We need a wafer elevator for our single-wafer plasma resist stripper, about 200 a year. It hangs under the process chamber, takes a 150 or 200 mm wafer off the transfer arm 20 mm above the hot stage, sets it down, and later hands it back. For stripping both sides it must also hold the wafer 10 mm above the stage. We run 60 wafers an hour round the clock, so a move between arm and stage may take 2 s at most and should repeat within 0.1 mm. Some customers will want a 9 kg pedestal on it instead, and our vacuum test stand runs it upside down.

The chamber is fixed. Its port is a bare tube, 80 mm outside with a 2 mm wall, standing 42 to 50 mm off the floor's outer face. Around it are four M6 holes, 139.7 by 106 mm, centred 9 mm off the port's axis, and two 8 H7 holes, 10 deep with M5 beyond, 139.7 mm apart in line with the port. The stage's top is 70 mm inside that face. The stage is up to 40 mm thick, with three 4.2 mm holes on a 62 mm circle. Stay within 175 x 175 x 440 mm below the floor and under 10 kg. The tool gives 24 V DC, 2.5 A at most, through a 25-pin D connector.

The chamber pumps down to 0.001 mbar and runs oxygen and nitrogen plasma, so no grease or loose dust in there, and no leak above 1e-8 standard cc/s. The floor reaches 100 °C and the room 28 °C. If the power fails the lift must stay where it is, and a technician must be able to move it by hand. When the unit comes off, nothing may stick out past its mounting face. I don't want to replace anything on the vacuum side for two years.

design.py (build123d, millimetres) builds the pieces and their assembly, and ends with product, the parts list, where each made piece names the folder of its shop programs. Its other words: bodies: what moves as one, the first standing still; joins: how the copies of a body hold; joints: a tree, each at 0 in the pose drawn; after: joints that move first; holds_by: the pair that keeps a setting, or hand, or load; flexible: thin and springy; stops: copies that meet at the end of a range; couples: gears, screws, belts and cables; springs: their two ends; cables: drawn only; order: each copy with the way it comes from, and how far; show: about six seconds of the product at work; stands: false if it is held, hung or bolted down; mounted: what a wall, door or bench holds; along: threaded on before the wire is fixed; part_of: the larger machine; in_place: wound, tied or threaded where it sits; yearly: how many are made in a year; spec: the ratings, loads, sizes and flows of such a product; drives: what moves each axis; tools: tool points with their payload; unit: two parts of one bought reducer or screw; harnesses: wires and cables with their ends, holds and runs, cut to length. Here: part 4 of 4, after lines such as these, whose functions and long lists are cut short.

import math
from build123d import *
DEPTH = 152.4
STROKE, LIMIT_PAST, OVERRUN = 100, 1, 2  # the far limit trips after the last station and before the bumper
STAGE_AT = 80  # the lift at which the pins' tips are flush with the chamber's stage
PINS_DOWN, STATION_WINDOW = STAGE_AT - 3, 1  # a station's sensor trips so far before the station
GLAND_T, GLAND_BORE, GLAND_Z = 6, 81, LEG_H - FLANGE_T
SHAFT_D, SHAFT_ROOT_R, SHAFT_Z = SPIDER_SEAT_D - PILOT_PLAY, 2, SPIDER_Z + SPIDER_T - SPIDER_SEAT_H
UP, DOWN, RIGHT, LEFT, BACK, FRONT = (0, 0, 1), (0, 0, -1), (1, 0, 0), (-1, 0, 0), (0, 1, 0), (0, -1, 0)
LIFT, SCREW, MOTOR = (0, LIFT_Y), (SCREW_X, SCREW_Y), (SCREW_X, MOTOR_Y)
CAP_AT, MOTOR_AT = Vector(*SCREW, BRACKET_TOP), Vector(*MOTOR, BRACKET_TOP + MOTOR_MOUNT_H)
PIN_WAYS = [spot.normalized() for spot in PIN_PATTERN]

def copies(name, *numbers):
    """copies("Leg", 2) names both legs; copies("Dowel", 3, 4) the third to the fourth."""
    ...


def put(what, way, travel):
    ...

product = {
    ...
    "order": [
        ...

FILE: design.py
        {"group": "pin head", "steps": [
            {"put": ["Pin spider-1"]},
            put(copies("Wafer pin", 3), DOWN, 15),
            *[put(clip, way, 10) for clip, way in zip(copies("Pin clip", 3), PIN_WAYS)],
        ]},
        put("@pin head", DOWN, 70),
        put("Vented screw-1", DOWN, 90),
        put(copies("Cover hanger", 2), BACK, 15),
        put("Pillar washer-1", RIGHT, 10),
        put("Cover pillar-1", RIGHT, 15),
        put(copies("Limit sensor", 2), DOWN, 25),
        put(copies("Station sensor", 2), RIGHT, 25),
        put(copies("Sensor screw", 8), RIGHT, 20),
        put(copies("Tie mount", 3), RIGHT, 15),
        put(copies("Tie mount screw", 3), RIGHT, 15),
        put(copies("Tie mount", 4, 5), UP, 15),
        put(copies("Tie mount screw", 4, 5), UP, 15),
        {"group": "connector", "steps": [
            {"put": ["Connector bracket-1"]},
            put(["Cover switch-1", "Cover switch lever-1"], RIGHT, 10),
            put(copies("Switch screw", 2), LEFT, 55),
            put(copies("Switch nut", 2), RIGHT, 8),
            put(["Ready lamp-1", "Fault lamp-1"], BACK, 15),
            put(copies("Bezel nut", 2), FRONT, 15),
            put("Connector-1", FRONT, 15),
            put(copies("Jack post", 2), BACK, 15),
        ]},
        put("@connector", UP, 15),
        {"put": copies("Connector bracket screw", 2), "path": [[0, 0, 12], [0, -30, 0]]},
        put(["Earth washer-1", "Earth washer-3"], UP, 10),
        put("Earth washer-2", DOWN, 10),
        put("Bond screw-1", UP, 25),
        put("Earth screw-2", DOWN, 15),
        put("Earth screw-1", UP, 15),
        put(copies("Guide stud", 2), UP, 15),
        put("Cover-1", BACK, DEPTH + 10),
        put(copies("Cover screw", 4), LEFT, 15),
        put(copies("Cover screw", 5, 7), RIGHT, 15),
        put(copies("Cover screw", 8, 11), BACK, 15),
    ],
    # The pins take the wafer from the arm, set it on the stage, hold it 10 above, and hand it back; from wafer to wafer they stay in the stage's holes.
    "show": [
        {"move": {"lift": STROKE}, "seconds": 4, "steady": True},
        {"move": {"lift": PINS_DOWN}, "seconds": 1.4},
        {"move": {"lift": STAGE_AT + 10}, "seconds": 0.8},
        {"move": {"lift": STROKE}, "seconds": 0.6},
    ],
    "spec": {
        "size": [159, 158.5, 395.5],
        "grams": 9000,
        "volts": 24,
        "watts": 27,
        "wafer": 150,
        "mbar": 0.001,
        # Of the chamber's floor and tube. Thermal breaks, screws, studs, coupling and air gaps pass 0.6 W/K; plates, cover and its slots shed 2 W/K.
        # At 100, with 12 W of its own, the frame's mean is 45 in air at 22 and 49 in air at 28. In the warmer air the far sensor is at 49,
        # the belt at 46 and the board, 4 above its wall by the gap pad, at 49; they bear 55.
        "range_c": [15, 100],
        "vacuum": ["Chamber flange-1", "Bellows-1", "Lift shaft-1"],
        "wetted": ["Chamber flange-1", "Bellows-1", "Lift shaft-1", "Head dowel-1", "Pin spider-1", "Vented screw-1", "Flange O-ring-1",
                   "Bellows shield-1", *copies("Shield screw", 3), *copies("Wafer pin", 3), *copies("Pin clip", 3)],
        "meets": ["O2 plasma"],
        "mates": [
            ["Chamber flange-1", "quick coupling 80", [*LIFT, GLAND_Z - GLAND_T], DOWN],
            ["Motor mount-1", "NEMA 23 mount", MOTOR_AT, UP],
        ],
        # Design thrust 260 N, legs down: atmosphere on the bellows 124 N, payload 88 N, carriage 14 N, the bellows' spring 7 N, friction 25 N.
        # Legs up, weight opposes the atmosphere, and the pin head needs 140 N.
        "work": [{"drive": "lift", "by": "motor", "out": "lift", "travel": STROKE + 2 * OVERRUN, "newtons": 260, "rated": 530}],
        "loads": [{"on": "Lift shaft-1", "newtons": 260, "way": DOWN, "at": [*LIFT, SHAFT_Z]}],
    },
}
